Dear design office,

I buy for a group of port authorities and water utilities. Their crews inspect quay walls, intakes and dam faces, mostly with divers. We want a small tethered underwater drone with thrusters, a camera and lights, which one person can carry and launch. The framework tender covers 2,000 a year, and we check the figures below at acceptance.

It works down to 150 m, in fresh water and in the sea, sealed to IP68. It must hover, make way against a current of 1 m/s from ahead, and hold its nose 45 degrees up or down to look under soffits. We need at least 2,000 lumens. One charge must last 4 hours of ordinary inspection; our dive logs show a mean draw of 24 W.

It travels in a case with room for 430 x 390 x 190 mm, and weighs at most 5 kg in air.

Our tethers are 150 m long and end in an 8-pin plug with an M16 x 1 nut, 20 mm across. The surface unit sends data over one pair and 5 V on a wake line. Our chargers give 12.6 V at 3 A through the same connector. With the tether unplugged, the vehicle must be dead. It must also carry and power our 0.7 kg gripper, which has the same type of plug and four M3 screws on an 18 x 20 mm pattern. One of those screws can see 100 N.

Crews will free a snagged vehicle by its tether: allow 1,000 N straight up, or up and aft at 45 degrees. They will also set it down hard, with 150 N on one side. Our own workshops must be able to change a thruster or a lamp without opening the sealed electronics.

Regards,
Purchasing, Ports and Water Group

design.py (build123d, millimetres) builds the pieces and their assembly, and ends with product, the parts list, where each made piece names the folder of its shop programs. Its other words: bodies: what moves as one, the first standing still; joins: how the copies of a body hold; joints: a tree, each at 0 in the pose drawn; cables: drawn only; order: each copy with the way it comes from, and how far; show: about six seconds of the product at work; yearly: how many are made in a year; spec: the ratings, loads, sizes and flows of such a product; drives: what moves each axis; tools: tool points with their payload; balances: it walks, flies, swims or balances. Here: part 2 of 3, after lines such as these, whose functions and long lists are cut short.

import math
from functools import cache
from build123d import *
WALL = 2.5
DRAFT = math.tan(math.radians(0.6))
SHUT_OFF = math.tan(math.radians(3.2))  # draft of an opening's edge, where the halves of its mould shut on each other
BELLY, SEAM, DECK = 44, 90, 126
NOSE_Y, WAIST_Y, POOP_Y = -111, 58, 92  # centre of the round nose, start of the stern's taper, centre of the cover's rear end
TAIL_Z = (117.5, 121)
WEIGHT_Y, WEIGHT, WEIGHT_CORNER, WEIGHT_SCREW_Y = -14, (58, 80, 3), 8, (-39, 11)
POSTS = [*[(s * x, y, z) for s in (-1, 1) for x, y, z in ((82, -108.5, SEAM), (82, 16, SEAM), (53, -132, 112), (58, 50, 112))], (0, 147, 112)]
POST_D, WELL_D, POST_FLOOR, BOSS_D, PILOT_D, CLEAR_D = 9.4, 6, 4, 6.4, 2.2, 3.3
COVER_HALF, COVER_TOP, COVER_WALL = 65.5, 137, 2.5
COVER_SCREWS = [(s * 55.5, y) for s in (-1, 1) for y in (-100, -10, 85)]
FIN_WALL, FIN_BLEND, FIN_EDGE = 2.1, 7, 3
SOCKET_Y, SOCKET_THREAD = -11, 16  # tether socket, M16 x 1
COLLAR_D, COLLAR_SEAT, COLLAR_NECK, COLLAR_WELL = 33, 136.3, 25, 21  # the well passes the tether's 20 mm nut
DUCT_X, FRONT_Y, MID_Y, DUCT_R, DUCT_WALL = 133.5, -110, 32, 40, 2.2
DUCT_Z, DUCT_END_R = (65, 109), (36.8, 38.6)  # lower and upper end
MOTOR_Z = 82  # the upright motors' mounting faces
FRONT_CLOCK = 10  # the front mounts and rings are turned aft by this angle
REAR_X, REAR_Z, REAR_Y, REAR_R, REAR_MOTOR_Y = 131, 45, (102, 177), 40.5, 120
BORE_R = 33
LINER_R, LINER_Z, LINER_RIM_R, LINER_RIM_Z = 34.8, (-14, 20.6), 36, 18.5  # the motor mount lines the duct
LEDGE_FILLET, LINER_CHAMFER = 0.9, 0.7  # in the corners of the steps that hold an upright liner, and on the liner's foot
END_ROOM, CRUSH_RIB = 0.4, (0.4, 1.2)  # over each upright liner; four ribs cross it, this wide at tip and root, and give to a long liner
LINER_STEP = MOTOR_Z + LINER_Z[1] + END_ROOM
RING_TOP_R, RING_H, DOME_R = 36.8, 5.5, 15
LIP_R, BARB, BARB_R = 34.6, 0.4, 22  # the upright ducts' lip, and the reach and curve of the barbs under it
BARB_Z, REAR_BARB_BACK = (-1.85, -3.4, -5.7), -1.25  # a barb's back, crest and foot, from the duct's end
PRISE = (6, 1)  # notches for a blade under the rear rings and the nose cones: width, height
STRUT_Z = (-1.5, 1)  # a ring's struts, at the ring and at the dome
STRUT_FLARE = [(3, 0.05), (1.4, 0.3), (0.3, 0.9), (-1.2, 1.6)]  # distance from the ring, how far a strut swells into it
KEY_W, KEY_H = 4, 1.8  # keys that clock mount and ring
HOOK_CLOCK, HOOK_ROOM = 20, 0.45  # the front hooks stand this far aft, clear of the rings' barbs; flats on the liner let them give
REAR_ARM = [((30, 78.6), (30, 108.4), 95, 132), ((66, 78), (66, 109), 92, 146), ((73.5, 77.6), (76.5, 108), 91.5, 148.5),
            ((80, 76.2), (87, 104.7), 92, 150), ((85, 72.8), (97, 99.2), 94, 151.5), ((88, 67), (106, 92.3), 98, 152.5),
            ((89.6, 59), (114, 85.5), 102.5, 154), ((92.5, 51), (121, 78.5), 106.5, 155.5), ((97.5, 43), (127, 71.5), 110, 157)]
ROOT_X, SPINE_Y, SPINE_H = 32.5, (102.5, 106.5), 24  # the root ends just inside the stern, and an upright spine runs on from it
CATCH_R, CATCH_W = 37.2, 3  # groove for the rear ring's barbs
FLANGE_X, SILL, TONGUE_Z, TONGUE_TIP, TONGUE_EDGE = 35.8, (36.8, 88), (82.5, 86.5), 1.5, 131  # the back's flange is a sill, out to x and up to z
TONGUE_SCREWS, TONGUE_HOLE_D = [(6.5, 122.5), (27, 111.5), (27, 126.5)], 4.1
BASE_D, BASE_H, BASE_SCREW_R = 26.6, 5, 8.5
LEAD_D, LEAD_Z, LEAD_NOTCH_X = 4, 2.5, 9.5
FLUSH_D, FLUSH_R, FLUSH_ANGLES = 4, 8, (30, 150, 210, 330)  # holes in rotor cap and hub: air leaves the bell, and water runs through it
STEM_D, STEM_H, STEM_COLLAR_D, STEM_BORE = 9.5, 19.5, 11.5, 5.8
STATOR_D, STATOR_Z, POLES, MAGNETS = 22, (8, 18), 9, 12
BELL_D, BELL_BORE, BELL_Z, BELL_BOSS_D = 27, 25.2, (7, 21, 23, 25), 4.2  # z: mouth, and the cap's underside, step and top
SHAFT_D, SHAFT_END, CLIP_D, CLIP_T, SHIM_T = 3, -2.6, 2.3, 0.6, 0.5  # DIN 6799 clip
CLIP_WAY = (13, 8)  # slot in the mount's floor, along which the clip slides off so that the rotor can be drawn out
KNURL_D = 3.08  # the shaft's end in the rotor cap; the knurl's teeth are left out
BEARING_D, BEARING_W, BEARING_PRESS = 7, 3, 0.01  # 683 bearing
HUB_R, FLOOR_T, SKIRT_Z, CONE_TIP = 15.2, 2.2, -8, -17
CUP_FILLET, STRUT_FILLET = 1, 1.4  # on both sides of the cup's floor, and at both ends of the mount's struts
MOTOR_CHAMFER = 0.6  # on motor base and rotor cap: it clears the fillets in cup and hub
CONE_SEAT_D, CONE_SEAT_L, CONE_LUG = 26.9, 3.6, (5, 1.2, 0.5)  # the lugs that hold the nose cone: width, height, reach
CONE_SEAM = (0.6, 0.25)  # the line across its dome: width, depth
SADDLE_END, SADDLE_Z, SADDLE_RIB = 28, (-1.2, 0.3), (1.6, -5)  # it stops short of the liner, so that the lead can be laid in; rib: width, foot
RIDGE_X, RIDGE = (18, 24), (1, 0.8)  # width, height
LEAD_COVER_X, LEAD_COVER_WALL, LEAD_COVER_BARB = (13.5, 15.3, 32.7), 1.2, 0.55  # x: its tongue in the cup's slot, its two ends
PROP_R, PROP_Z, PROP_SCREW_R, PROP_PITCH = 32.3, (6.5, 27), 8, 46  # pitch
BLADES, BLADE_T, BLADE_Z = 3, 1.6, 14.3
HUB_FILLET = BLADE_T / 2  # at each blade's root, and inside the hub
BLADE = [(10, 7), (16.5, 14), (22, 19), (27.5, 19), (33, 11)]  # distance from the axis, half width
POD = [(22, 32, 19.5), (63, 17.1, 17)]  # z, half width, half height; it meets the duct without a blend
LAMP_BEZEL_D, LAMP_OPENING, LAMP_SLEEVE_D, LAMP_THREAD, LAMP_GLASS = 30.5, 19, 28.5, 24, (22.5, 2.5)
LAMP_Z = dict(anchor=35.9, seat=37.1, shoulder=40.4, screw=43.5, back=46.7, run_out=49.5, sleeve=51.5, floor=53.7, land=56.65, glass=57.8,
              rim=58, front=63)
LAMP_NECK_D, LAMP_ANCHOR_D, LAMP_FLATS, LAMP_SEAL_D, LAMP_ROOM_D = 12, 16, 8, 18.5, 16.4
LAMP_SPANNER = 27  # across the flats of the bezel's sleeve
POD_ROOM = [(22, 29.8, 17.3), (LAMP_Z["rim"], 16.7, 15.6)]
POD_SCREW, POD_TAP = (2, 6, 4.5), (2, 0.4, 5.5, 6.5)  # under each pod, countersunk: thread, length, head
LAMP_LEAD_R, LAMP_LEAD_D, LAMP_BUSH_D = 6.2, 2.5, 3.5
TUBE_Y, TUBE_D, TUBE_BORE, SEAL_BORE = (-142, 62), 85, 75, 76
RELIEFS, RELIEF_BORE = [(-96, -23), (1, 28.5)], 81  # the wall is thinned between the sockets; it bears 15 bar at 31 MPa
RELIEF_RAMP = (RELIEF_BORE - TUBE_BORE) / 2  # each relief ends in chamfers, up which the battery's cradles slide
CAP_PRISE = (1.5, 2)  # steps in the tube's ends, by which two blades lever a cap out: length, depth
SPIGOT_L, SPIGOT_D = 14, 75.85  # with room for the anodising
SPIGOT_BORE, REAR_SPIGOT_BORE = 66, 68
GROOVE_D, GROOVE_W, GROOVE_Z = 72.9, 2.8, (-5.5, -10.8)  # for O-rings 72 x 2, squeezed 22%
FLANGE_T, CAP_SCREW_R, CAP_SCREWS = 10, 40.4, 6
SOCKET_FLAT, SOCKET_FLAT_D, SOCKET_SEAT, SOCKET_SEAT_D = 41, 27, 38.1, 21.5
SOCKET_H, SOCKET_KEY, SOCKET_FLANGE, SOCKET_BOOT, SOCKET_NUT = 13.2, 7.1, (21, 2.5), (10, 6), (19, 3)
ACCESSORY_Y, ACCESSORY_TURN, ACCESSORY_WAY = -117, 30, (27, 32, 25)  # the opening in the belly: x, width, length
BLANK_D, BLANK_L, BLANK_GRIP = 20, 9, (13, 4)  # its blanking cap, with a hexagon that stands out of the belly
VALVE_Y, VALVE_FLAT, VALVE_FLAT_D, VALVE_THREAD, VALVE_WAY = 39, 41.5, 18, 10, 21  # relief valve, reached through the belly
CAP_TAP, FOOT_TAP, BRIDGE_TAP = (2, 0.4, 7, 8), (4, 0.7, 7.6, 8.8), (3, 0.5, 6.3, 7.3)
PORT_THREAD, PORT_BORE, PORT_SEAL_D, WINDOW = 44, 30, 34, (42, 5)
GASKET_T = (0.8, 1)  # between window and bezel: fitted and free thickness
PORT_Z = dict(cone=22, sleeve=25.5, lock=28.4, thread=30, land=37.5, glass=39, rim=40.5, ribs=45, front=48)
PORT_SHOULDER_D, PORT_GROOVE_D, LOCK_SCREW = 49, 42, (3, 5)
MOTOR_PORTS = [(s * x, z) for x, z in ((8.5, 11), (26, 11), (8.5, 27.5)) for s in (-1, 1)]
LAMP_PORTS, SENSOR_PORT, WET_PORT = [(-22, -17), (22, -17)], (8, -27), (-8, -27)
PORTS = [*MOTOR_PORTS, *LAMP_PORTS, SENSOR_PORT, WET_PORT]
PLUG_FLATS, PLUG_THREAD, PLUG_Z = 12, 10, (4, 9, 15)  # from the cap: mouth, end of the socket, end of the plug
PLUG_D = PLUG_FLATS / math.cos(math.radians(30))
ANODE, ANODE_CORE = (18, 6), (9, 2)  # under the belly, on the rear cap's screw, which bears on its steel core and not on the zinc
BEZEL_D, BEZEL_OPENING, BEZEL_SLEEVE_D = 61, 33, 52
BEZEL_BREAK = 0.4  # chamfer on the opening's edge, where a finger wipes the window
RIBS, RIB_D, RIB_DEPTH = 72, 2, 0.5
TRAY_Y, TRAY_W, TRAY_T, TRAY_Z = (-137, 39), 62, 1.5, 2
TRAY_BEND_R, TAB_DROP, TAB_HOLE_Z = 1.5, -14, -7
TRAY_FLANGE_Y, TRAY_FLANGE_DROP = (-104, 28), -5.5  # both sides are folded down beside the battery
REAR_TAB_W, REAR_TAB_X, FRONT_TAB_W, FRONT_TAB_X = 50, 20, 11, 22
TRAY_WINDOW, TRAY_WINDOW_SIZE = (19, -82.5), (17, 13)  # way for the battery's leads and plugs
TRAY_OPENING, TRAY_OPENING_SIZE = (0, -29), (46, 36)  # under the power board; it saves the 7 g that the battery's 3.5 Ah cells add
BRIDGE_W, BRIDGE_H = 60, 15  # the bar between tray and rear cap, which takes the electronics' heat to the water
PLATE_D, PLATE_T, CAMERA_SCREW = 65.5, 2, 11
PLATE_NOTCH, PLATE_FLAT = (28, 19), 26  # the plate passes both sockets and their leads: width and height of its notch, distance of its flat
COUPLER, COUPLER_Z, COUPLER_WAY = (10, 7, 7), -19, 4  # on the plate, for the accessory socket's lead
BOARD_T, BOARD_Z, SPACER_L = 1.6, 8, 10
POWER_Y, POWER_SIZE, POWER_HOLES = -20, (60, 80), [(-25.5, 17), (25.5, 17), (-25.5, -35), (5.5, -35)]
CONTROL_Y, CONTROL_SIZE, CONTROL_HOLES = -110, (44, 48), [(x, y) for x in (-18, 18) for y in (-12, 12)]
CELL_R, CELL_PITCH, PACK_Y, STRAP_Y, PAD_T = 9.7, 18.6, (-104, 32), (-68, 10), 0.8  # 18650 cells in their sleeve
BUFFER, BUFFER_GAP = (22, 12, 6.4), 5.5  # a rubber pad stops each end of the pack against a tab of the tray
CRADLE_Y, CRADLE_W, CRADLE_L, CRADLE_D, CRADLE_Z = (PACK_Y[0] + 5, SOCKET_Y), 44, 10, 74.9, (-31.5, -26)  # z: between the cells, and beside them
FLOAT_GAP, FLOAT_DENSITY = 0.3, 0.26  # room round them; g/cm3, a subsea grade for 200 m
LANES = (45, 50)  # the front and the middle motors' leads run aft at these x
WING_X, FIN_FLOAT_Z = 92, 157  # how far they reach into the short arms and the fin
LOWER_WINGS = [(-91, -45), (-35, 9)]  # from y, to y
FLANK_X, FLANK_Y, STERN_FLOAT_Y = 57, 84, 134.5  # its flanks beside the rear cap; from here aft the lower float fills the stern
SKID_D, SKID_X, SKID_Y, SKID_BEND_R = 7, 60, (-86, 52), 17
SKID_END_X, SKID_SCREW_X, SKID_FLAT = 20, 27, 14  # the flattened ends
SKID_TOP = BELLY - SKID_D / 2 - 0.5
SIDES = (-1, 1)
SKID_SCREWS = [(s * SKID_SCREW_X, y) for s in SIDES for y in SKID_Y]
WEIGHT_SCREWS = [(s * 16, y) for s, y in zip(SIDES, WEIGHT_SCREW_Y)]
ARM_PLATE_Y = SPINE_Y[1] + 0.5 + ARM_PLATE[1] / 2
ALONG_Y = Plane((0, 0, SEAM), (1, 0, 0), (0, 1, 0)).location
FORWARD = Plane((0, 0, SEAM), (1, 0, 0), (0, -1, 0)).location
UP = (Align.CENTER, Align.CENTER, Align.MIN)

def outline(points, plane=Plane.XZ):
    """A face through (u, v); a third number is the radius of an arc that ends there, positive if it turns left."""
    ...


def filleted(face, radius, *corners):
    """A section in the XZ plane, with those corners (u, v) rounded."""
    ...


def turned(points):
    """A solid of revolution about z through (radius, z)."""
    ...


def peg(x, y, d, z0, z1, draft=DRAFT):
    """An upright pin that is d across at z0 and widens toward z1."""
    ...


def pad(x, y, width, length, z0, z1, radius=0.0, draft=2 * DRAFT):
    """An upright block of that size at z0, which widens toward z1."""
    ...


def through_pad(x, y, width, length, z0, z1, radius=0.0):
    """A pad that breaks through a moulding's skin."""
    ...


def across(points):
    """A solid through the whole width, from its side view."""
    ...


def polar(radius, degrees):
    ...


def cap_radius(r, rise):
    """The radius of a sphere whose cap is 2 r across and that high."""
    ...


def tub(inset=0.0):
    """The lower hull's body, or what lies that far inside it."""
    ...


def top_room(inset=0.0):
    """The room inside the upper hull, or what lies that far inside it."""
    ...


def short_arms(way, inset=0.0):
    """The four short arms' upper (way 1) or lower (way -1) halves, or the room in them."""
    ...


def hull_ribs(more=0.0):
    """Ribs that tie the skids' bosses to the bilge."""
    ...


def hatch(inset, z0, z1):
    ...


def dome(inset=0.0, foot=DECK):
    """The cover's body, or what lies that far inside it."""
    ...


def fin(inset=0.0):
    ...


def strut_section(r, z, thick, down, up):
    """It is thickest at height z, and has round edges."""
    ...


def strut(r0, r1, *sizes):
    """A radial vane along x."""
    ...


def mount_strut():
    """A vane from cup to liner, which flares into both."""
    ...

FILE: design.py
def lug_windows():
    """Openings in the mount's floor, over the lugs that hold the nose cone."""
    (width, height, reach), seat = CONE_LUG, CONE_SEAT_D / 2
    inner, outer, low, high = seat - reach - 0.8, seat + 0.05, SKIRT_Z + height, PROP_Z[0]
    ring = turned([(inner, low), (outer, low), (outer + 0.2, high), (inner - SHUT_OFF * (high - low), high)]).rotate(Axis.Z, 90)
    return [ring.intersect(through_pad(s * seat, 0, seat, width + 0.6, low - 1, high + 1)).solids()[0] for s in SIDES]


def lead_slots(end=HUB_R + 2):
    """The lead drops with the motor into a slot in the cup, and is swung out through one in the liner that opens the other way."""
    width, start = LEAD_D + 0.4, HUB_R - 4
    return [through_pad((start + end) / 2, 0, end - start, width, SADDLE_Z[1], PROP_Z[0] + 1),
            through_pad(BORE_R + 1, 0, 7, width, LEAD_Z + width / 2, LINER_Z[0] - 1)]


def make_motor_mount():
    """Duct liner, four struts, the lead's saddle and the cup that takes the motor. Its polypropylene does not swell in water."""
    (low, high), cup, seat = LINER_Z, BASE_D / 2 + 0.1, CONE_SEAT_D / 2
    rim, top = LINER_RIM_Z, PROP_Z[0] - 0.7
    with BuildPart() as mount:
        revolve(outline([(BORE_R + 0.18, low), (LINER_R - LINER_CHAMFER, low), (LINER_R, low + LINER_CHAMFER), (LINER_R + 0.35, rim),
                         (LINER_RIM_R, rim), (LINER_RIM_R - 0.03, high), (BORE_R + 0.2, high), (BORE_R, LEAD_Z)]).rotate(Axis.Z, 20), Axis.Z)
        revolve(filleted(outline([(0, 0), (cup, 0), (cup + 0.05, top - 0.4), (cup + 0.4, top), (HUB_R - 0.05, top), (HUB_R, LEAD_Z),
                                  (HUB_R - 0.12, SKIRT_Z), (seat + 0.05, SKIRT_Z), (cup, -FLOOR_T), (0, -FLOOR_T)]),
                         CUP_FILLET, (cup, 0), (cup, -FLOOR_T)).rotate(Axis.Z, 20), Axis.Z)
        with BuildSketch():
            with Locations(((CLIP_WAY[1] - CLIP_WAY[0]) / 2, 0)):
                SlotOverall(*CLIP_WAY)
        extrude(amount=-FLOOR_T, mode=Mode.SUBTRACT)
        with PolarLocations(0, 4, start_angle=45):
            add(mount_strut())
        width, height, reach = CONE_LUG
        with PolarLocations(0, 2):
            add(Solid.revolve(outline([(seat + 0.5, SKIRT_Z), (seat - 0.1, SKIRT_Z), (seat - reach, SKIRT_Z + height - 0.4),
                                       (seat - reach, SKIRT_Z + height), (seat + 0.5, SKIRT_Z + height)]),
                              math.degrees(width / seat), Axis.Z).rotate(Axis.Z, -math.degrees(width / seat) / 2))
        add(lug_windows(), mode=Mode.SUBTRACT)
        add(lead_slots(), mode=Mode.SUBTRACT)
        middle, length = (HUB_R - 1 + SADDLE_END) / 2, SADDLE_END - HUB_R + 1
        add([pad(middle, 0, length, LEAD_D, *SADDLE_Z), pad(middle - 0.3, 0, length - 1, SADDLE_RIB[0], SADDLE_RIB[1], SADDLE_Z[0] + 0.5, 0.7)])
        with Locations(*[(x, 0) for x in RIDGE_X]):
            add(pad(0, 0, RIDGE[0], LEAD_D - 1, SADDLE_Z[1] + RIDGE[1], SADDLE_Z[1] - 0.1, 0.3, 0.2))
        with PolarLocations(HUB_R - 1, 2, start_angle=90):
            add(pad(0, 0, 5, PRISE[0], SKIRT_Z + PRISE[1], SKIRT_Z - 1), mode=Mode.SUBTRACT)
        turn = FRONT_CLOCK + HOOK_CLOCK
        with PolarLocations(LINER_R + 0.35 - HOOK_ROOM + 2, 3, start_angle=180 - turn, angular_range=3 * turn):
            add(pad(0, 0, 4, 16, rim, low - 1, draft=DRAFT), mode=Mode.SUBTRACT)
        with Locations((0, BASE_SCREW_R), (0, -BASE_SCREW_R)):
            Hole(1.7, depth=FLOOR_T + 1)
        with PolarLocations(LINER_R, 4):
            add(pad(0, 0, 5, KEY_W, rim, high + 1), mode=Mode.SUBTRACT)
        add(pad(-LINER_R, 0, 5, KEY_W, low + KEY_H, low - 1), mode=Mode.SUBTRACT)
    return mount.part


def lead_cover_section(x, inset=0.0):
    """An arch on two barbed legs, which widens toward the liner. With inset, the room in it, out to that depth in its wall."""
    more = DRAFT * (x - LEAD_COVER_X[1])
    r, catch, plane = LEAD_D / 2 + 0.1 + more, SADDLE_Z[0] - more, Plane.YZ.offset(x)
    outer, foot, tip = r + (inset or LEAD_COVER_WALL), SADDLE_Z[0] - 1.4 - SHUT_OFF * (x - LEAD_COVER_X[1]), r - LEAD_COVER_BARB
    arch = [(-outer, foot), (-outer, LEAD_Z), (0, LEAD_Z + outer, -outer), (outer, LEAD_Z, -outer), (outer, foot)]
    inside = [(r + 0.1, foot), (tip, catch - 0.4), (tip, catch), (r, catch), (r, LEAD_Z), (0, LEAD_Z + r, r), (-r, LEAD_Z, r),
              (-r, catch), (-tip, catch), (-tip, catch - 0.4), (-r - 0.1, foot)]
    return outline(arch if inset else arch + inside, plane)


def make_lead_cover():
    """It roofs the lead from the motor's base to the liner, and squeezes its jacket 0.4 at each ridge."""
    tongue, start, end = LEAD_COVER_X
    with BuildPart() as cover:
        loft([lead_cover_section(tongue), lead_cover_section(end)], ruled=True)
        with BuildSketch(Plane.YZ.offset(start)):
            Rectangle(4 * LEAD_D, 4 * LEAD_D)
            with Locations((0, LEAD_Z + LEAD_D - 0.3)):
                Rectangle(LEAD_D + 0.2, LEAD_D, mode=Mode.SUBTRACT)
        extrude(amount=tongue - start, mode=Mode.SUBTRACT)
    return cover.part


def make_nose_cone():
    """A cap over the motor's screws and the shaft's clip. It snaps 0.3 behind two lugs of the mount; its 20 degree ramp lets go at about 70 N."""
    bead, neck, catch = CONE_SEAT_D / 2 - 0.2, CONE_SEAT_D / 2 - CONE_LUG[2] - 0.1, SKIRT_Z + CONE_LUG[1]
    mouth, rise, (width, depth) = SKIRT_Z + CONE_SEAT_L, SKIRT_Z - CONE_TIP, CONE_SEAM
    radius = cap_radius(HUB_R - 0.2, rise - 0.7)
    with BuildPart() as cone:
        revolve(outline([(0, CONE_TIP), (HUB_R - 0.2, SKIRT_Z - 0.7, radius), (HUB_R - 0.12, SKIRT_Z),
                         (neck, SKIRT_Z), (neck, catch - 0.2), (bead, catch + 0.9), (bead, catch + 1.1),
                         (neck - 0.1, mouth), (neck - 1.1, mouth), (neck - 1.2, SKIRT_Z - 1.2),
                         (0, CONE_TIP + 2, -cap_radius(neck - 1.2, rise - 3.2))]).rotate(Axis.Z, 45), Axis.Z)
        with BuildSketch(Plane.YZ):
            with Locations((0, CONE_TIP + radius)):
                Circle(radius + 1)
                Circle(radius - depth, mode=Mode.SUBTRACT)
            with Locations((0, SKIRT_Z)):
                Rectangle(4 * HUB_R, 2 * rise, align=(Align.CENTER, Align.MAX), mode=Mode.INTERSECT)
        extrude(amount=width / 2, both=True, mode=Mode.SUBTRACT)
    return cone.part


def strut_ring(count, width, clock, skirt, neck, sleeve, dome_foot, back, end_room=0.0):
    """A ring with struts and a dome; z = 0 is the duct's end. A key clocks it in the liner.

    Between each two struts a barb snaps under the duct's lip. Together they hold about 50 N on a top ring, and 100 N on a rear ring,
    which takes 21 N of reverse thrust and is prised off at two notches in the duct.
    """
    (waist, hub_z), (_, crest, foot) = STRUT_Z, BARB_Z
    tip, root = BARB_R + 0.1 + BARB, BARB_R - 0.3
    barb = Solid.revolve(outline([(root, back), (tip, crest + 0.15), (tip, crest - 0.15), (root, foot)]), 48, Axis.Z).rotate(Axis.Z, -24)
    with BuildPart() as ring:
        revolve(outline([(BORE_R + 0.2 + DRAFT * skirt, -skirt), (sleeve - 0.3, -skirt), (sleeve, -skirt + 0.3), (neck, crest), (neck, 0),
                         (DUCT_END_R[1], 0), (DUCT_END_R[1] - 0.08, 1), (RING_TOP_R + 0.6, RING_H - 0.9, 18), (RING_TOP_R - 2, RING_H - 0.9, 1.4),
                         (BORE_R + 0.2, waist)]).rotate(Axis.Z, clock + 20), Axis.Z)
        with PolarLocations(neck - BARB_R, count, start_angle=180 / count):
            add(barb)
        crown = hub_z + 1.5
        foot = [(DOME_R - 2 + DRAFT * (crown - dome_foot), dome_foot),
                (DOME_R - DRAFT * (hub_z - dome_foot), dome_foot)] if dome_foot < hub_z else [(DOME_R - 1.97, hub_z)]
        revolve(outline([*foot, (DOME_R, hub_z), (DOME_R - 0.03, crown), (0, crown + DOME_R - 0.5, DOME_R), (0, crown + DOME_R - 2.5),
                         (DOME_R - 2, crown, 2 - DOME_R)]).rotate(Axis.Z, 20), Axis.Z)
        slope = math.degrees(math.atan((hub_z - waist) / (BORE_R - DOME_R)))
        span = BORE_R - DOME_R
        flare = Solid.make_loft([strut_section(span - gap, 0, width + 2 * swell, 0.5 + swell / 8, 5 + swell / 3).outer_wire()
                                 for gap, swell in STRUT_FLARE])
        with PolarLocations(0, count):
            add([Pos(DOME_R, 0, hub_z) * Rot(0, slope, 0) * part for part in (strut(-1.4, span, 0, width, 0.5, 5), flare)])
        add(Rot(0, 0, clock) * pad(BORE_R + 0.85, 0, 1, KEY_W - 0.3, -skirt - end_room - KEY_H + 0.4, -skirt + 0.5))
    return ring.part


def make_top_ring():
    return strut_ring(3, 4.2, 0, DUCT_Z[1] - LINER_STEP, LIP_R - 0.1, LIP_R - 0.14, STRUT_Z[1], BARB_Z[0], END_ROOM)

def make_rear_ring():
    return strut_ring(4, 3, 45, REAR_Y[1] - REAR_MOTOR_Y - LINER_Z[1], CATCH_R - BARB - 0.3, LINER_RIM_R, -20, REAR_BARB_BACK)


def blade_rows():
    """Each section of a blade: distance from the axis, half width, half rise."""
    return [(x, half, half * PROP_PITCH / (2 * math.pi * x)) for x, half in BLADE]


def blade_ramps():
    """What lies under each blade, out to its edges."""
    edge, foot, rows = BLADE_T / 2 + HUB_FILLET + 0.5, PROP_Z[0] - 1, []
    for x, half, rise in blade_rows():
        low, high = (half + edge + 2 * SHUT_OFF * (BLADE_Z + s * rise - foot) for s in SIDES)
        points = [(-low, foot), (high, foot), (half + edge, BLADE_Z + rise),
                  (half, BLADE_Z + rise), (-half, BLADE_Z - rise), (-half - edge, BLADE_Z - rise)]
        rows.append(outline(points, Plane.YZ.offset(x)).outer_wire())
    return [Solid.make_loft(rows).rotate(Axis.Z, k * 360 / BLADES) for k in range(BLADES)]


def bladed(hub):
    """That hub with the blades, and a fillet round each root."""
    with BuildPart() as blade:
        for x, half, rise in blade_rows():
            with BuildSketch(Plane.YZ.offset(x)):
                with Locations((0, BLADE_Z)):
                    SlotCenterToCenter(2 * math.hypot(half, rise), BLADE_T, rotation=math.degrees(math.atan2(rise, half)))
        loft()
        Cylinder(PROP_R, 3 * PROP_Z[1], rotation=(0, 0, 180), mode=Mode.INTERSECT)
    with BuildPart() as body:
        add(hub)
        with PolarLocations(0, BLADES):
            add(blade.part)
        fillet(body.edges(Select.NEW), HUB_FILLET)
    return body.part


@cache
def make_right_hand_propeller():
    """Its hub fits over the rotor, and is drafted the other way under each blade."""
    low, high = PROP_Z
    over = turned([(0, low), (HUB_R + 0.35, low), (HUB_R + 0.05, high - 2), (HUB_R - 1.95, high, 2.02), (0, high)]).rotate(Axis.Z, 60)
    under = peg(0, 0, 2 * HUB_R - 0.25, low, high, 1.3 * DRAFT).rotate(Axis.Z, 60)
    bore = peg(0, 0, BELL_D + 0.1, BELL_Z[3], low - 1, 1.4 * DRAFT).rotate(Axis.Z, 60)
    with BuildPart() as prop:
        add(bladed(over))
        add(blade_ramps(), mode=Mode.SUBTRACT)
        add(bladed(under).intersect(Compound(blade_ramps())).solids())
        add(bore.fillet(HUB_FILLET, bore.edges().group_by(Axis.Z)[-1]), mode=Mode.SUBTRACT)
        with Locations((0, PROP_SCREW_R, high), (0, -PROP_SCREW_R, high)):
            Hole(1.4, depth=3)
        with Locations(*[(*polar(FLUSH_R, a), high) for a in FLUSH_ANGLES]):
            Hole(FLUSH_D / 2, depth=3)
    return prop.part


def make_left_hand_propeller():
    with BuildPart() as prop:
        add(make_right_hand_propeller().mirror(Plane.XZ))
    return prop.part


def pod_body(rows=POD, inset=0.0):
    return Solid.make_loft([Pos(0, 0, z) * Wire.make_ellipse(a - inset, b - inset) for z, a, b in rows], ruled=True)


def pod_height(rows, z):
    (z0, _, b0), (z1, _, b1) = rows
    return b0 + (b1 - b0) * (z - z0) / (z1 - z0)


def pod_screw_place():
    """The top of the screw's head, just under the pod's skin."""
    z = LAMP_Z["screw"]
    return Plane((0, 0.2 - pod_height(POD, z), z), (1, 0, 0), (0, -1, 0)).location


def pod_saddle():
    """The front duct, as the pod meets it."""
    r = DUCT_R + 0.05
    side = [(DUCT_END_R[0] + 0.35, DUCT_Z[0] + 1.5), (r, SEAM - 0.8, 125), (r, SEAM + 0.8),
            (DUCT_END_R[1] + 0.05, DUCT_Z[1], 160), (DUCT_END_R[1], DUCT_Z[1] + 5)]
    return FORWARD.inverse() * turned([(0, side[0][1]), *side, (0, side[-1][1])]).rotate(Axis.Z, 90)


@cache
def pod_moulding():
    with BuildPart() as pod:
        add(pod_body())
        fillet(pod.edges().sort_by(Axis.Z)[-1], 0.8)
        add([pod_body(POD_ROOM), pod_saddle()], mode=Mode.SUBTRACT)
        Box(80, 80, POD[0][0] + 6, align=UP, mode=Mode.SUBTRACT)
        add(peg(0, 0, LAMP_BEZEL_D + 0.15, LAMP_Z["front"] + 1, LAMP_Z["rim"] - 1), mode=Mode.SUBTRACT)
    return pod.part


def make_lamp_pod():
    """It slips over the sealed lamp until its saddle bears on the duct, and one screw into the lamp's blade holds it there."""
    d, _, head = POD_SCREW
    with BuildPart() as pod:
        add(pod_moulding())
        countersink = turned([(0, -4), (d / 2 + 0.1, -4), (d / 2 + 0.1, (d - head) / 2 + 0.1), (head / 2 + 1, 1), (0, 1)])
        add(pod_screw_place() * countersink, mode=Mode.SUBTRACT)
    return pod.part


def housing_room(more):
    """The pressure housing with that much room round it, and a neck for its bezel's sleeve."""
    (y0, y1), r, neck = TUBE_Y, TUBE_D / 2 + more, BEZEL_SLEEVE_D / 2 + 1
    steps = [(neck, -200), (neck, y0 - PORT_Z["cone"]), (r - 7, y0 - FLANGE_T - 3), (r, y0 - FLANGE_T - 2.7), (r, y1 + FLANGE_T + 3)]
    return ALONG_Y * turned([(0, steps[0][1]), *steps, (0, steps[-1][1])]).rotate(Axis.Z, 90)


def post_notches(posts, width, top, foot, draft=SHUT_OFF):
    """Room in a float for the tall ones of those posts. Like them, it widens downward."""
    return [pad(x + math.copysign(8, x) * bool(x), y + 8 * (x == 0), width + 16 * bool(x), width + 16 * (x == 0), top, foot, width / 2 - 0.25, draft)
            for x, y, z in posts if z > SEAM]


def lower_float_blank():
    """The tub's inside less its bosses and tall posts."""
    reach = [pad(0, (y0 + y1) / 2, 2 * WING_X - 3, y1 - y0, BELLY, SEAM + 5) for y0, y1 in LOWER_WINGS]
    wings = [arm.intersect(reach[k // 2]).solids()[0] for k, arm in enumerate(short_arms(-1, WALL + FLOAT_GAP))]
    notches = [*post_notches(POSTS[:-1], 11, SEAM + 1, BELLY), *post_notches(POSTS[-1:], 10.8, TAIL_Z[0], BELLY, DRAFT)]
    return tub(WALL + FLOAT_GAP).fuse(*wings).cut(*[peg(x, y, 10.2, BELLY + 7, BELLY) for x, y in SKID_SCREWS],
                                                  *[peg(x, y, 8.2, BELLY + 6, BELLY, SHUT_OFF) for x, y in WEIGHT_SCREWS], *hull_ribs(0.8), *notches)


def lower_float_hollows():
    """Room for the housing, its plugs, the leads, and the rear arms' roots and posts."""
    bay, floor, low = TUBE_Y[1] + FLANGE_T, MOTOR_Z + LEAD_Z - LEAD_D / 2 - 0.7, BELLY + WALL - 0.2
    roof, ((inner, middle), (outer, front), (_, rear)) = TAIL_Z[0] - FLOAT_GAP, TONGUE_SCREWS
    top = [(-260, SEAM), (bay, SEAM), (bay + SHUT_OFF * (SEAM - floor), floor), (STERN_FLOAT_Y, floor),
           (STERN_FLOAT_Y + SHUT_OFF * (roof - floor), roof), (260, roof)]
    hollows = [across([*top, (260, 180), (-260, 180)]), housing_room(FLOAT_GAP),
               through_pad(0, (bay - 200) / 2, 38.6, bay + 201, low, SEAM - 10), pad(0, bay + 4, 32, 18, SEAM + SENSOR_PORT[1] - 7.5, SEAM + 2, 4),
               pad(0, bay + 11, 60, 30, SEAM + LAMP_PORTS[0][1] - 7.5, SEAM + 3, 4),
               through_pad(ACCESSORY_WAY[0] - 2, ACCESSORY_Y, ACCESSORY_WAY[1] + 1, ACCESSORY_WAY[2], low - 0.2, SEAM + 2, 6),
               pad(0, middle, 2 * inner + 11, 11, low, SEAM + 2, 5, DRAFT), pad(0, ARM_PLATE_Y - 2, 2 * ROOT_X, 31, TONGUE_Z[0] - 1.5, SEAM + 4, 2),
               through_pad(0, -181, 70, 34, low - 0.5, SEAM + 2)]
    for s in SIDES:
        hollows += [through_pad(s * (outer + 14.5), (front + rear) / 2, 40, rear - front + 11, low, SEAM, 5),
                    through_pad(s * 53, 114, 54, 50, REAR_ARM[1][0][1] - 1, DECK, 3), pad(s * 35, bay + 19, 16, 14.5, SEAM - 18.5, SEAM + 4, 3),
                    pad(s * (LANES[0] - 2), -13, 9.6, 180, floor, SEAM + 1), through_pad(s * (LANES[1] - 3), 54, 11.6, 46, floor, SEAM + 3),
                    through_pad(s * 58, -91, 30, 24, floor, SEAM + 2), through_pad(s * 58, 36, 30, 22, floor, SEAM + 2)]
    return hollows


def make_lower_float():
    """Rigid closed-cell foam that fills the tub round the housing."""
    with BuildPart() as foam:
        add(lower_float_blank())
        for hollow in lower_float_hollows():
            add(hollow, mode=Mode.SUBTRACT)
    return foam.part


def upper_float_blank():
    crown = dome(COVER_WALL + FLOAT_GAP, DECK - 4).intersect(hatch(FLOAT_GAP, COVER_TOP, DECK - 5)).solids()[0]
    reach = pad(0, 0, 2 * WING_X - 3, 500, FIN_FLOAT_Z, SEAM - 1)
    wings = [part.intersect(reach).solids()[0] for part in (*short_arms(1, WALL + FLOAT_GAP), fin(FIN_WALL + FLOAT_GAP))]
    return top_room(FLOAT_GAP).fuse(crown, *wings).cut(*[peg(x, y, 6, DECK - WALL - 2.5, DECK + 12) for x, y in COVER_SCREWS])


def upper_float_hollows():
    """Room for the housing, the posts, the lower hull's stern, and the rear motors' plugs and leads."""
    bay, high, plugs = TUBE_Y[1] + FLANGE_T, COVER_TOP + 1, SEAM + MOTOR_PORTS[-1][1] + PLUG_D / 2 + 1
    stern = across([(-260, SEAM), (-260, 40), (260, 40), (260, TAIL_Z[0]), (WAIST_Y - 6, TAIL_Z[0]),
                    (WAIST_Y - 6 - SHUT_OFF * (TAIL_Z[0] - SEAM), SEAM)])
    flanks = pad(0, (FLANK_Y + 30) / 2, 2 * FLANK_X, FLANK_Y - 30, SEAM + 0.5, DECK, 4)
    return [stern.cut(flanks), housing_room(FLOAT_GAP), pad(0, bay + 8, 68, 20, TAIL_Z[0], SEAM - 3), pad(0, bay + 21, 33, 46, plugs, SEAM - 4, 4),
            through_pad(0, (bay - 196) / 2, 34, bay + 204, COVER_TOP - COVER_WALL, SEAM + 20), through_pad(0, -181, 68, 34, high + 1, SEAM - 2),
            *post_notches(POSTS, 9, high, SEAM - 1), *[peg(x, y, BOSS_D + 0.2, SEAM + 20, SEAM - 1, SHUT_OFF) for x, y, z in POSTS if z == SEAM]]


def make_upper_float():
    """Rigid closed-cell foam over the housing. It reaches into cover, fin and short arms, where air would be trapped."""
    with BuildPart() as foam:
        add(upper_float_blank())
        for hollow in upper_float_hollows():
            add(hollow, mode=Mode.SUBTRACT)
    return foam.part


def make_trim_weight():
    with BuildPart() as weight:
        with BuildSketch():
            RectangleRounded(*WEIGHT[:2], WEIGHT_CORNER)
            with Locations(*[(x, y - WEIGHT_Y) for x, y in WEIGHT_SCREWS]):
                Circle(1.7, mode=Mode.SUBTRACT)
        extrude(amount=WEIGHT[2])
    return weight.part


def skid_path():
    return [(x, y, z) for y, way in zip(SKID_Y, (1, -1)) for x, z in [(SKID_END_X, SKID_TOP), (SKID_X, SKID_TOP), (SKID_X, SKID_D / 2)][::way]]


def make_skid():
    """A bent rod with flattened ends, about the middle of its length."""
    flat_end, round_from = SKID_END_X + SKID_FLAT, SKID_END_X + SKID_FLAT + 1.2 * SKID_D
    middle, path = sum(SKID_Y) / 2, skid_path()
    with BuildPart() as skid:
        with BuildLine() as line:
            FilletPolyline(*[(max(x, round_from), y - middle, z) for x, y, z in path], radius=SKID_BEND_R)
        with BuildSketch(Plane((round_from, SKID_Y[0] - middle, SKID_TOP), z_dir=(1, 0, 0))):
            Circle(SKID_D / 2)
        sweep(path=line.line)
        for y in SKID_Y:
            end = Plane((0, y - middle, SKID_TOP), (0, 1, 0), (1, 0, 0))
            with BuildSketch(end.offset(SKID_END_X)):
                Rectangle(1.96 * SKID_D, 0.4 * SKID_D)
            extrude(amount=SKID_FLAT)
            with BuildSketch(end.offset(flat_end)):
                Rectangle(1.96 * SKID_D, 0.4 * SKID_D)
            with BuildSketch(end.offset(round_from)):
                Circle(SKID_D / 2)
            loft(ruled=True)
            with Locations((SKID_SCREW_X, y - middle, SKID_TOP)):
                Cylinder(2.25, SKID_D, mode=Mode.SUBTRACT)
    return skid.part


def blind_tap(place, tap):
    """A tapped hole that runs down from place, and ends in the drill's point."""
    d, pitch, thread, drilled = tap
    core = (d - pitch) / 2
    return place * turned([(0, 1), (d / 2, 1), (d / 2, -thread), (core, -thread), (core, -drilled), (0, -drilled - 0.6 * core)])


def cap_screw_spots():
    return [polar(CAP_SCREW_R, k * 360 / CAP_SCREWS) for k in range(CAP_SCREWS)]


# Turned pieces: each contour is (radius, z), with z rising.
def tube_contours():
    (y0, y1), r, bore, seal, seat = TUBE_Y, TUBE_D / 2, TUBE_BORE / 2, SEAL_BORE / 2, SPIGOT_L + 1
    outside = [(r - 0.3, y0), (r, y0 + 0.3), (r, y1 - 0.3), (r - 0.3, y1)]
    relief = [point for a, b in RELIEFS for point in ((bore, a), (RELIEF_BORE / 2, a + RELIEF_RAMP), (RELIEF_BORE / 2, b - RELIEF_RAMP), (bore, b))]
    inside = [(seal + 0.5, y0), (seal, y0 + 1.5), (seal, y0 + seat), (bore, y0 + seat + 1), *relief, (bore, y1 - seat - 1),
              (seal, y1 - seat), (seal, y1 - 1.5), (seal + 0.5, y1)]
    return outside, inside


def spigot_contour(grooves=True):
    """A cap's spigot and flange; z = 0 is the tube's end."""
    r, root = SPIGOT_D / 2, GROOVE_D / 2
    cuts = [p for z in GROOVE_Z[::-1] for p in ((r, z - GROOVE_W / 2), (root, z - GROOVE_W / 2), (root, z + GROOVE_W / 2), (r, z + GROOVE_W / 2))]
    return [(r - 0.5, -SPIGOT_L), (r, -SPIGOT_L + 0.8), *cuts * grooves, (r, 0), (TUBE_D / 2 - 0.3, 0),
            (TUBE_D / 2, 0.3), (TUBE_D / 2, FLANGE_T - 0.2), (TUBE_D / 2 - 0.2, FLANGE_T)]


def port_contours(groove=True):
    z, neck, room, shoulder, root = PORT_Z, PORT_THREAD / 2, SPIGOT_BORE / 2, PORT_SHOULDER_D / 2, PORT_GROOVE_D / 2
    lock = [(root, z["sleeve"]), (root, z["thread"]), (neck, z["thread"])] if groove else [(neck, z["sleeve"])]
    nose = [(CAP_SCREW_R - 2.6, FLANGE_T), (shoulder, z["cone"]), (shoulder, z["sleeve"]), *lock, (neck, z["land"] - 0.7), (neck - 0.7, z["land"]),
            (PORT_SEAL_D / 2, z["land"]), (PORT_SEAL_D / 2, z["glass"])]
    inside = [(room + 0.5, -SPIGOT_L), (room, -SPIGOT_L + 0.5), (room, 0), (room - 2.5, 2.5),
              (room - 2.5, FLANGE_T + 2.5), (neck - 3.5, z["cone"] + 1),
              (neck - 3.5, z["land"] - 5), (PORT_BORE / 2, z["land"] - 1.5), (PORT_BORE / 2, z["glass"])]
    return nose, inside


def bezel_contours():
    z, r, seat, core = PORT_Z, BEZEL_D / 2, PORT_Z["glass"] + WINDOW[1] + GASKET_T[0], PORT_THREAD / 2 - 0.54
    outside = [(BEZEL_SLEEVE_D / 2 - 0.5, z["sleeve"]), (BEZEL_SLEEVE_D / 2, z["sleeve"] + 0.5), (BEZEL_SLEEVE_D / 2, z["rim"]),
               (r, z["rim"]), (r, z["front"] - 0.6), (r - 0.6, z["front"])]
    inside = [(PORT_THREAD / 2 + 0.2, z["sleeve"]), (PORT_THREAD / 2 + 0.2, z["thread"] + 0.5),
              (PORT_THREAD / 2, z["thread"] + 0.5), (PORT_THREAD / 2, z["glass"]), (core, z["glass"]), (core, seat),
              (BEZEL_OPENING / 2, seat), (BEZEL_OPENING / 2, seat + 0.5), (BEZEL_OPENING / 2 + BEZEL_BREAK, seat + 0.5 + BEZEL_BREAK),
              (r - 2.5, z["front"])]
    return outside, inside


def blade_radius(z):
    """The lamp's blade follows the inside of the pod."""
    return round(pod_height(POD_ROOM, z) - 0.05, 2)


def lamp_cup_contours():
    z, r = LAMP_Z, LAMP_THREAD / 2
    outside = [(LAMP_ANCHOR_D / 2, z["anchor"]), (LAMP_ANCHOR_D / 2, z["seat"]), (LAMP_NECK_D / 2, z["seat"]), (LAMP_NECK_D / 2, z["shoulder"]),
               *[(blade_radius(z[end]), z[end]) for end in ("shoulder", "back")], (r, z["back"]),
               (r, z["land"] - 0.6), (r - 0.6, z["land"]), (LAMP_SEAL_D / 2, z["land"]), (LAMP_SEAL_D / 2, z["glass"])]
    return outside, [(0, z["anchor"]), (0, z["floor"]), (LAMP_ROOM_D / 2, z["floor"]), (LAMP_ROOM_D / 2, z["glass"])]


def lamp_bezel_contours():
    z, r, seat, core = LAMP_Z, LAMP_BEZEL_D / 2, LAMP_Z["glass"] + LAMP_GLASS[1], LAMP_THREAD / 2 - 0.54
    outside = [(LAMP_SLEEVE_D / 2 - 0.4, z["sleeve"]), (LAMP_SLEEVE_D / 2, z["sleeve"] + 0.4), (LAMP_SLEEVE_D / 2, z["rim"]),
               (r, z["rim"]), (r, z["front"] - 0.3), (r - 0.3, z["front"])]
    inside = [(LAMP_THREAD / 2, z["sleeve"]), (LAMP_THREAD / 2, z["glass"]), (core, z["glass"]), (core, seat),
              (LAMP_OPENING / 2, seat), (LAMP_OPENING / 2, seat + 0.7), (r - 1.8, z["front"])]
    return outside, inside


def collar_contours():
    r, neck, low, high = COLLAR_D / 2, COLLAR_NECK / 2, -1.8, 1.5
    outside = [(neck - 0.4, low), (neck, low + 0.4), (neck, 0), (r, 0), (r, high - 0.5), (r - 0.5, high)]
    return outside, [(COLLAR_WELL / 2, low), (COLLAR_WELL / 2, high - 0.3), (COLLAR_WELL / 2 + 0.3, high)]


def base_contours():
    r, stem, seat, bore = BASE_D / 2, STEM_D / 2 - 0.02, (BEARING_D - BEARING_PRESS) / 2, STEM_BORE / 2
    outside = [(r - MOTOR_CHAMFER, 0), (r, MOTOR_CHAMFER), (r, BASE_H), (STEM_COLLAR_D / 2, BASE_H), (STEM_COLLAR_D / 2, STATOR_Z[0]),
               (stem, STATOR_Z[0]), (stem, STEM_H - 0.3), (stem - 0.3, STEM_H)]
    inside = [(seat + 0.3, 0), (seat, 0.3), (seat, BEARING_W), (bore, BEARING_W), (bore, STEM_H - BEARING_W),
              (seat, STEM_H - BEARING_W), (seat, STEM_H - 0.3), (seat + 0.3, STEM_H)]
    return outside, inside


def rotor_cap_contours():
    (_, low, step, high), r, spigot, bore = BELL_Z, BELL_D / 2, BELL_BORE / 2 - 0.02, SHAFT_D / 2
    outside = [(BELL_BOSS_D / 2, STEM_H), (BELL_BOSS_D / 2, low), (spigot - 0.3, low), (spigot, low + 0.3),
               (spigot, step), (r, step), (r, high - MOTOR_CHAMFER), (r - MOTOR_CHAMFER, high)]
    return outside, [(bore, STEM_H), (bore, high)]


def section(outside, inside):
    return outline([*outside, *inside[::-1]])


def on_tube(way, y, radius, turn=0):
    """A plane on top of the tube (way -1) or under it (way 1) and turned to the right, in the tube's coordinates; its x points aft."""
    out = Vector(*polar(1, way * (90 - turn)))
    return Plane(out * radius + Vector(0, 0, y), (0, 0, 1), out)


def make_pressure_tube():
    """Its z is the product's y, and its -y is up."""
    wall = (TUBE_D - TUBE_BORE) / 2
    with BuildPart() as tube:
        revolve(section(*tube_contours()), Axis.Z)
        for way, y, turn in ((-1, SOCKET_Y, 0), (1, ACCESSORY_Y, ACCESSORY_TURN)):
            with Locations(on_tube(way, y, SOCKET_FLAT, turn)):
                Cylinder(SOCKET_FLAT_D / 2, wall, align=UP, mode=Mode.SUBTRACT)
            with Locations(on_tube(way, y, SOCKET_SEAT - wall, turn)):
                Cylinder(SOCKET_SEAT_D / 2, wall, align=UP, mode=Mode.SUBTRACT)
            with BuildSketch(on_tube(way, y, SOCKET_FLAT, turn)):
                Circle(SOCKET_THREAD / 2 + 0.1)
                split(bisect_by=Plane.YZ.offset(-SOCKET_KEY - 0.1))
            extrude(amount=-wall, mode=Mode.SUBTRACT)
        with Locations(on_tube(1, VALVE_Y, VALVE_FLAT)):
            Cylinder(VALVE_FLAT_D / 2, wall, align=UP, mode=Mode.SUBTRACT)
            Cylinder(VALVE_THREAD / 2, 3 * wall, mode=Mode.SUBTRACT)
        with Locations(*[on_tube(way, y, TUBE_D / 2 - CAP_PRISE[1]) for way in SIDES for y in TUBE_Y]):
            Box(2 * CAP_PRISE[0], TUBE_D, wall, align=UP, mode=Mode.SUBTRACT)
        add([blind_tap(Plane((x, y, z), z_dir=(0, 0, way)).location, CAP_TAP) for x, y in cap_screw_spots() for z, way in zip(TUBE_Y, SIDES)],
            mode=Mode.SUBTRACT)
    return tube.part


def cap_holes():
    """Six screw holes through the flange, and the tapped hole on -y for the hull's screw."""
    foot = Plane((0, -TUBE_D / 2, FLANGE_T / 2), z_dir=(0, -1, 0)).location
    return [blind_tap(foot, FOOT_TAP), *[peg(x, y, CAP_TAP[0] + 0.2, 0, FLANGE_T + 1, 0) for x, y in cap_screw_spots()]]


def make_port_cap():
    nose, inside = port_contours()
    with BuildPart() as cap:
        revolve(section([*spigot_contour(), *nose], inside), Axis.Z)
        add(cap_holes(), mode=Mode.SUBTRACT)
    return cap.part


def rear_cap_inside():
    r = REAR_SPIGOT_BORE / 2
    return [(r + 0.5, -SPIGOT_L), (r, -SPIGOT_L + 0.5), (r, 0), (0, 0), (0, FLANGE_T)]


def make_rear_cap():
    with BuildPart() as cap:
        revolve(section(spigot_contour(), rear_cap_inside()), Axis.Z)
        add(cap_holes(), mode=Mode.SUBTRACT)
        with Locations(*[(x, z, FLANGE_T) for x, z in PORTS]):
            Hole(4, depth=FLANGE_T + 1)
        add([blind_tap(Plane((s * REAR_TAB_X, TAB_HOLE_Z, 0), z_dir=(0, 0, -1)).location, BRIDGE_TAP) for s in SIDES], mode=Mode.SUBTRACT)
    return cap.part


def make_camera_bezel():
    with BuildPart() as bezel:
        revolve(section(*bezel_contours()), Axis.Z)
        with BuildSketch(Plane.XY.offset(PORT_Z["rim"])):
            with PolarLocations(BEZEL_D / 2 + RIB_D / 2 - RIB_DEPTH, RIBS, start_angle=180 / RIBS):
                Circle(RIB_D / 2)
        extrude(amount=PORT_Z["ribs"] - PORT_Z["rim"], mode=Mode.SUBTRACT)
        with Locations(Location((0, 0, PORT_Z["lock"]), (0, 90, 0))):
            Cylinder(LOCK_SCREW[0] / 2, BEZEL_D, mode=Mode.SUBTRACT)
    return bezel.part


def make_lamp_cup():
    """It carries the LED and gives its heat to the water. Anchor and shoulder grip the duct's wall, and the hull's halves key its flats.

    Both ends of its blade are tapped for the pod's screw, so that it serves on either side.
    """
    z = LAMP_Z["screw"]
    with BuildPart() as cup:
        revolve(section(*lamp_cup_contours()), Axis.Z)
        with Locations(*[(s * (LAMP_FLATS + LAMP_BEZEL_D) / 2, 0) for s in SIDES]):
            Box(LAMP_BEZEL_D, 2 * LAMP_BEZEL_D, LAMP_Z["back"], align=UP, mode=Mode.SUBTRACT)
        add(peg(LAMP_LEAD_R, 0, LAMP_BUSH_D, LAMP_Z["back"] - 1, LAMP_Z["floor"] + 1, 0), mode=Mode.SUBTRACT)
        add([blind_tap(Plane((0, s * blade_radius(z), z), z_dir=(0, s, 0)).location, POD_TAP) for s in SIDES], mode=Mode.SUBTRACT)
    return cup.part


def make_lamp_bezel():
    """It clamps the glass on its seal. A spanner tightens it on the bench, by flats that the pod hides."""
    with BuildPart() as bezel:
        revolve(section(*lamp_bezel_contours()), Axis.Z)
        with Locations(*[(s * (LAMP_SPANNER + LAMP_BEZEL_D) / 2, 0) for s in SIDES]):
            Box(LAMP_BEZEL_D, LAMP_BEZEL_D, LAMP_Z["rim"], align=UP, mode=Mode.SUBTRACT)
    return bezel.part


def make_tether_collar():
    """A rim in the cover, round the socket. It carries no load."""
    with BuildPart() as collar:
        revolve(section(*collar_contours()), Axis.Z)
    return collar.part


def make_motor_base():
    """Flange and bearing tube in one; the stator is bonded onto the tube."""
    with BuildPart() as base:
        revolve(section(*base_contours()).rotate(Axis.Z, 180), Axis.Z)
        with BuildSketch():
            with Locations((LEAD_NOTCH_X + 5, 0)):
                SlotCenterToCenter(10, LEAD_D + 0.4)
            with Locations((0, BASE_SCREW_R), (0, -BASE_SCREW_R)):
                Circle(1.5)
        extrude(amount=BASE_H, mode=Mode.SUBTRACT)
    return base.part


def make_rotor_cap():
    with BuildPart() as cap:
        revolve(section(*rotor_cap_contours()), Axis.Z)
        with Locations((0, PROP_SCREW_R, BELL_Z[3]), (0, -PROP_SCREW_R, BELL_Z[3])):
            Hole(1.25)
        with Locations(*[(*polar(FLUSH_R, a), BELL_Z[3]) for a in FLUSH_ANGLES]):
            Hole(FLUSH_D / 2)
    return cap.part


def tray_studs():
    return [(x, y + middle) for middle, holes in ((POWER_Y, POWER_HOLES), (CONTROL_Y, CONTROL_HOLES)) for x, y in holes]


def tray_tabs():
    """Each bent tab: x, width, y of its outer face, and the way that face looks. The last stops the battery."""
    return [(0, REAR_TAB_W, TRAY_Y[1], 1), *[(s * FRONT_TAB_X, FRONT_TAB_W, TRAY_Y[0], -1) for s in SIDES],
            (0, BUFFER[0], PACK_Y[0] - BUFFER_GAP - TRAY_T, -1)]


def tray_gap():
    """The gap in the deck's front, at whose end the battery's stop is bent: half width, y of the stop's root."""
    return BUFFER[0] / 2 + TRAY_T, tray_tabs()[-1][2] + TRAY_BEND_R + TRAY_T


def tray_bend(face, way, drop):
    """The section of a tab or flange, whose outer face lies there and looks that way."""
    outer, top = TRAY_BEND_R + TRAY_T, TRAY_Z + TRAY_T
    root, back = face - way * outer, face - way * TRAY_T
    return [(root, top), (face, top - outer, -way * outer), (face, drop), (back, drop), (back, top - outer), (root, TRAY_Z, way * TRAY_BEND_R)]


def make_tray():
    outer = TRAY_BEND_R + TRAY_T
    with BuildPart() as tray:
        with BuildSketch(Plane.XY.offset(TRAY_Z)):
            with Locations((0, sum(TRAY_Y) / 2)):
                Rectangle(TRAY_W, TRAY_Y[1] - TRAY_Y[0] - 2 * outer)
            with Locations(TRAY_WINDOW):
                RectangleRounded(*TRAY_WINDOW_SIZE, TRAY_T, mode=Mode.SUBTRACT)
            with Locations(TRAY_OPENING):
                RectangleRounded(*TRAY_OPENING_SIZE, 4, mode=Mode.SUBTRACT)
            half, root = tray_gap()
            with Locations((0, (root + TRAY_Y[0]) / 2)):
                Rectangle(2 * half, root - TRAY_Y[0], mode=Mode.SUBTRACT)
            with Locations(*[(s * (half - TRAY_T / 2), root) for s in SIDES]):
                Rectangle(TRAY_T, 2 * TRAY_T, mode=Mode.SUBTRACT)
            with Locations(*tray_studs()):
                Circle(2.1, mode=Mode.SUBTRACT)
        extrude(amount=TRAY_T)
        for x, width, y, way in tray_tabs():
            extrude(outline(tray_bend(y, way, TAB_DROP), Plane.YZ.offset(x)), width / 2, both=True)
        for s in SIDES:
            flange = outline(tray_bend(s * (TRAY_W / 2 + outer), s, TRAY_FLANGE_DROP), Plane.XZ.offset(-TRAY_FLANGE_Y[0]))
            extrude(flange, TRAY_FLANGE_Y[1] - TRAY_FLANGE_Y[0], dir=(0, 1, 0))
        for y, x, d in ((TRAY_Y[1], REAR_TAB_X, 3.4), (TRAY_Y[0], FRONT_TAB_X, 4.2)):
            with Locations(*[Location((s * x, y, TAB_HOLE_Z), (90, 0, 0)) for s in SIDES]):
                Cylinder(d / 2, 3 * TRAY_T, mode=Mode.SUBTRACT)
    return tray.part

def make_heat_bridge():
    """The speed controllers lie on it, and two screws clamp it between tray and rear cap, with heat paste on both faces."""
    length = TUBE_Y[1] - TRAY_Y[1]
    with BuildPart() as bar:
        with BuildSketch(Plane.XZ.offset(-TUBE_Y[1])):
            with Locations((0, TRAY_Z + TRAY_T - BRIDGE_H / 2)):
                Rectangle(BRIDGE_W, BRIDGE_H)
            with Locations(*[(s * REAR_TAB_X, TAB_HOLE_Z) for s in SIDES]):
                Circle(1.7, mode=Mode.SUBTRACT)
        extrude(amount=length)
    return bar.part


def camera_screws():
    return [(s * CAMERA_SCREW, t * CAMERA_SCREW) for s in SIDES for t in SIDES]


def make_camera_plate():
    with BuildPart() as plate:
        with BuildSketch():
            Circle(PLATE_D / 2)
            with Locations((0, PLATE_NOTCH[1] + PLATE_D / 2)):
                Rectangle(PLATE_NOTCH[0], PLATE_D, mode=Mode.SUBTRACT)
            with Locations(polar(PLATE_FLAT + PLATE_D / 2, ACCESSORY_TURN - 90)):
                Rectangle(PLATE_D, PLATE_D, rotation=ACCESSORY_TURN, mode=Mode.SUBTRACT)
            with Locations((0, COUPLER_Z)):
                Circle(COUPLER_WAY / 2, mode=Mode.SUBTRACT)
            with Locations(*camera_screws()):
                Circle(1.2, mode=Mode.SUBTRACT)
            with Locations(*[(s * FRONT_TAB_X, TAB_HOLE_Z) for s in SIDES]):
                Circle(1.7, mode=Mode.SUBTRACT)
        extrude(amount=PLATE_T)
    return plate.part


def make_battery_cradle():
    """It fits under the two lower cells, and slides into the tube with them."""
    r, half, (valley, side) = CRADLE_D / 2, CRADLE_L / 2, CRADLE_Z
    with BuildPart() as cradle:
        with BuildSketch(Plane.XZ):
            with Locations((0, side)):
                Rectangle(CRADLE_W, r, align=(Align.CENTER, Align.MAX))
            with Locations((0, valley)):
                Rectangle(CELL_PITCH, r, align=(Align.CENTER, Align.MIN), mode=Mode.SUBTRACT)
            with Locations(*cell_centres()[1:3]):
                Circle(CELL_R, mode=Mode.SUBTRACT)
        extrude(amount=half, both=True)
        skin = [(0, -half), (r - 0.5, -half), (r, 1.5 - half), (r, half - 1.5), (r - 0.5, half), (0, half)]
        revolve(outline(skin, Plane.XY), Axis.Y, mode=Mode.INTERSECT)
    return cradle.part


def circuit_board(size, holes):
    with BuildPart() as board:
        with BuildSketch():
            Rectangle(*size)
            with Locations(*holes):
                Circle(1.6, mode=Mode.SUBTRACT)
        extrude(amount=BOARD_T)
    return board.part


def make_power_board():
    return circuit_board(POWER_SIZE, POWER_HOLES)


def make_control_board():
    return circuit_board(CONTROL_SIZE, CONTROL_HOLES)


# Bought pieces
def ring(bore, outside, z0, z1):
    with BuildPart() as part:
        revolve(outline([(bore / 2, z0), (outside / 2, z0), (outside / 2, z1), (bore / 2, z1)]), Axis.Z)
    return part.part


def screw(d, length, head, high):
    with BuildPart() as part:
        revolve(outline([(0, -length), (d * 0.38, -length), (d / 2, -length + d * 0.12), (d / 2, 0), (head / 2, 0),
                         (head / 2, high * 0.6), (head * 0.35, high), (0, high)]), Axis.Z)
        with BuildSketch(Plane.XY.offset(high)):
            RegularPolygon(d * 0.42, 6)
        extrude(amount=-high / 2, mode=Mode.SUBTRACT)
    return part.part


def countersunk_screw(d, length, head):
    with BuildPart() as part:
        revolve(outline([(0, -length), (d * 0.4, -length), (d / 2, -length + d * 0.1), (d / 2, (d - head) / 2), (head / 2, 0), (0, 0)]), Axis.Z)
        with BuildSketch():
            RegularPolygon(d * 0.37, 6)
        extrude(amount=-d * 0.44, mode=Mode.SUBTRACT)
    return part.part


def tapping_screw(d, length, head, high):
    with BuildPart() as part:
        revolve(outline([(0, -length), (d * 0.1, -length), (d / 2, -length + d * 0.8), (d / 2, 0), (head / 2, 0),
                         (head / 2, high * 0.55), (head * 0.33, high), (0, high)]), Axis.Z)
    return part.part


def o_ring(bore, cord):
    with BuildPart() as part:
        Torus((bore + cord) / 2, cord / 2)
    return part.part


def make_stator():
    """Nine wound poles, potted in epoxy; the lead leaves on +x."""
    low, high = STATOR_Z
    with BuildPart() as stator:
        with BuildSketch(Plane.XY.offset(low)):
            Circle(STATOR_D / 2)
            Circle(STATOR_D / 2 - 1, mode=Mode.SUBTRACT)
            with PolarLocations(STATOR_D / 2, POLES, start_angle=180 / POLES):
                Rectangle(4, 1.2, mode=Mode.SUBTRACT)
            Circle(STEM_COLLAR_D / 2 + 0.6)
            Circle(STEM_D / 2, mode=Mode.SUBTRACT)
        extrude(amount=high - low)
        with BuildSketch(Plane.YZ.offset(STEM_COLLAR_D / 2 + 0.2), mode=Mode.PRIVATE) as coil:
            with Locations((0, (low + high) / 2)):
                SlotOverall(high - low + 4.4, 4, rotation=90)
        winding = extrude(coil.sketch, amount=4.2, mode=Mode.PRIVATE)
        with PolarLocations(0, POLES):
            add(winding)
        with Locations((LEAD_NOTCH_X + 0.8, 0, 0.4)):
            Box(3.4, LEAD_D + 0.2, low - 1.6, align=UP)
    return stator.part


def make_magnet_ring():
    with BuildPart() as rotor:
        add(ring(BELL_BORE, BELL_D, BELL_Z[0], BELL_Z[2]))
        with BuildSketch(Plane.XY.offset(STATOR_Z[0])):
            Circle(BELL_BORE / 2 + 0.1)
            Circle(STATOR_D / 2 + 0.3, mode=Mode.SUBTRACT)
            with PolarLocations(BELL_BORE / 2, MAGNETS):
                Rectangle(4, 1.2, mode=Mode.SUBTRACT)
        extrude(amount=STATOR_Z[1] - STATOR_Z[0])
    return rotor.part


def make_motor_shaft():
    r, root, top = SHAFT_D / 2, CLIP_D / 2, -SHIM_T
    with BuildPart() as shaft:
        revolve(outline([(0, SHAFT_END), (r - 0.3, SHAFT_END), (r, SHAFT_END + 0.3), (r, top - CLIP_T - 0.05), (root, top - CLIP_T - 0.05),
                         (root, top), (r, top), (r, STEM_H + 0.3), (KNURL_D / 2, STEM_H + 0.5), (KNURL_D / 2, BELL_Z[3] - 0.3),
                         (r - 0.3, BELL_Z[3]), (0, BELL_Z[3])]), Axis.Z)
    return shaft.part


def make_clip():
    with BuildPart() as clip:
        add(ring(CLIP_D, 6, 0, CLIP_T))
        with Locations((3, 0)):
            Box(6, 1.95, 2, mode=Mode.SUBTRACT)
    return clip.part


def make_lamp_board():
    with BuildPart() as board:
        add(ring(0, LAMP_ROOM_D - 0.4, LAMP_Z["floor"], LAMP_Z["floor"] + BOARD_T))
        with Locations((LAMP_LEAD_R, 0, LAMP_Z["floor"])):
            Hole(LAMP_LEAD_D / 2 + 0.1)
    return board.part


def make_emitter():
    with BuildPart() as led:
        with Locations((0, 0, LAMP_Z["floor"] + BOARD_T)):
            Box(5, 5, 1.4, align=UP)
    return led.part


def make_reflector():
    low, r = LAMP_Z["floor"] + BOARD_T, LAMP_ROOM_D / 2 - 0.1
    with BuildPart() as cone:
        revolve(outline([(3.8, low), (4.4, low), (r, LAMP_Z["glass"] - 0.4), (r, LAMP_Z["glass"]), (r - 0.4, LAMP_Z["glass"]), (3.8, low + 0.4)]),
                Axis.Z)
    return cone.part


def fitting(stem, depth, flats, high, nose, length):
    """A threaded fitting with a hexagon, under which its O-ring lies; z = 0 bears on the housing."""
    with BuildPart() as part:
        add([ring(0, stem, -depth, 0), ring(0, flats + 2, 0, 1.5), ring(0, nose, 1.5, length)])
        with BuildSketch():
            RegularPolygon(flats / 2, 6, major_radius=False)
        extrude(amount=high)
    return part.part


def make_water_contact():
    """Two titanium pins in an insulator. Water between them tells the controller that the drone floats."""
    with BuildPart() as probe:
        add(fitting(8, FLANGE_T, 11, PLUG_Z[0], 9, 6))
        with Locations((0, 3, 6), (0, -3, 6)):
            Cylinder(0.75, 4, align=UP)
    return probe.part


def make_plug(lead_d):
    """Moulded onto its lead. Its hexagon nut screws onto the socket; z = 0 is the rear cap's face."""
    (mouth, floor, end), r, bore = PLUG_Z, PLUG_FLATS / 2, PLUG_THREAD / 2
    with BuildPart() as plug:
        revolve(outline([(bore, mouth + 0.5), (r - 0.1, mouth + 0.5), (r - 0.1, floor + 2), (LEAD_D - 0.5, end), (lead_d / 2, end),
                         (lead_d / 2, floor), (bore, floor)]), Axis.Z)
        with BuildSketch(Plane.XY.offset(mouth + 0.5)):
            RegularPolygon(r, 6, major_radius=False)
            Circle(bore + 0.5, mode=Mode.SUBTRACT)
        extrude(amount=floor - mouth + 1)
    return plug.part


def make_anode():
    """Zinc cast round a steel washer; z = 0 lies on the belly."""
    (d, high), (well, core) = ANODE, ANODE_CORE
    with BuildPart() as anode:
        revolve(outline([(2.15, 0), (d / 2, 0), (d / 2, high - 1.5), (d / 2 - 1.5, high), (well / 2, high), (well / 2, core), (2.15, core)]), Axis.Z)
    return anode.part


def set_screw(d, length):
    with BuildPart() as part:
        revolve(outline([(0, -length), (d * 0.38, -length), (d / 2, -length + d * 0.12), (d / 2, 0), (0, 0)]), Axis.Z)
        with BuildSketch():
            RegularPolygon(d / 4, 6, major_radius=False)
        extrude(amount=-length * 0.39, mode=Mode.SUBTRACT)
    return part.part


def make_blanking_cap():
    r, high = BLANK_D / 2, SOCKET_H + 1
    with BuildPart() as cap:
        revolve(outline([(SOCKET_THREAD / 2, high - BLANK_L), (r, high - BLANK_L), (r, high - 0.5), (r - 0.5, high), (0, high),
                         (0, SOCKET_H), (SOCKET_THREAD / 2, SOCKET_H)]), Axis.Z)
        with BuildSketch(Plane.XY.offset(high)):
            RegularPolygon(BLANK_GRIP[0] / 2, 6, major_radius=False)
        extrude(amount=BLANK_GRIP[1])
    return cap.part
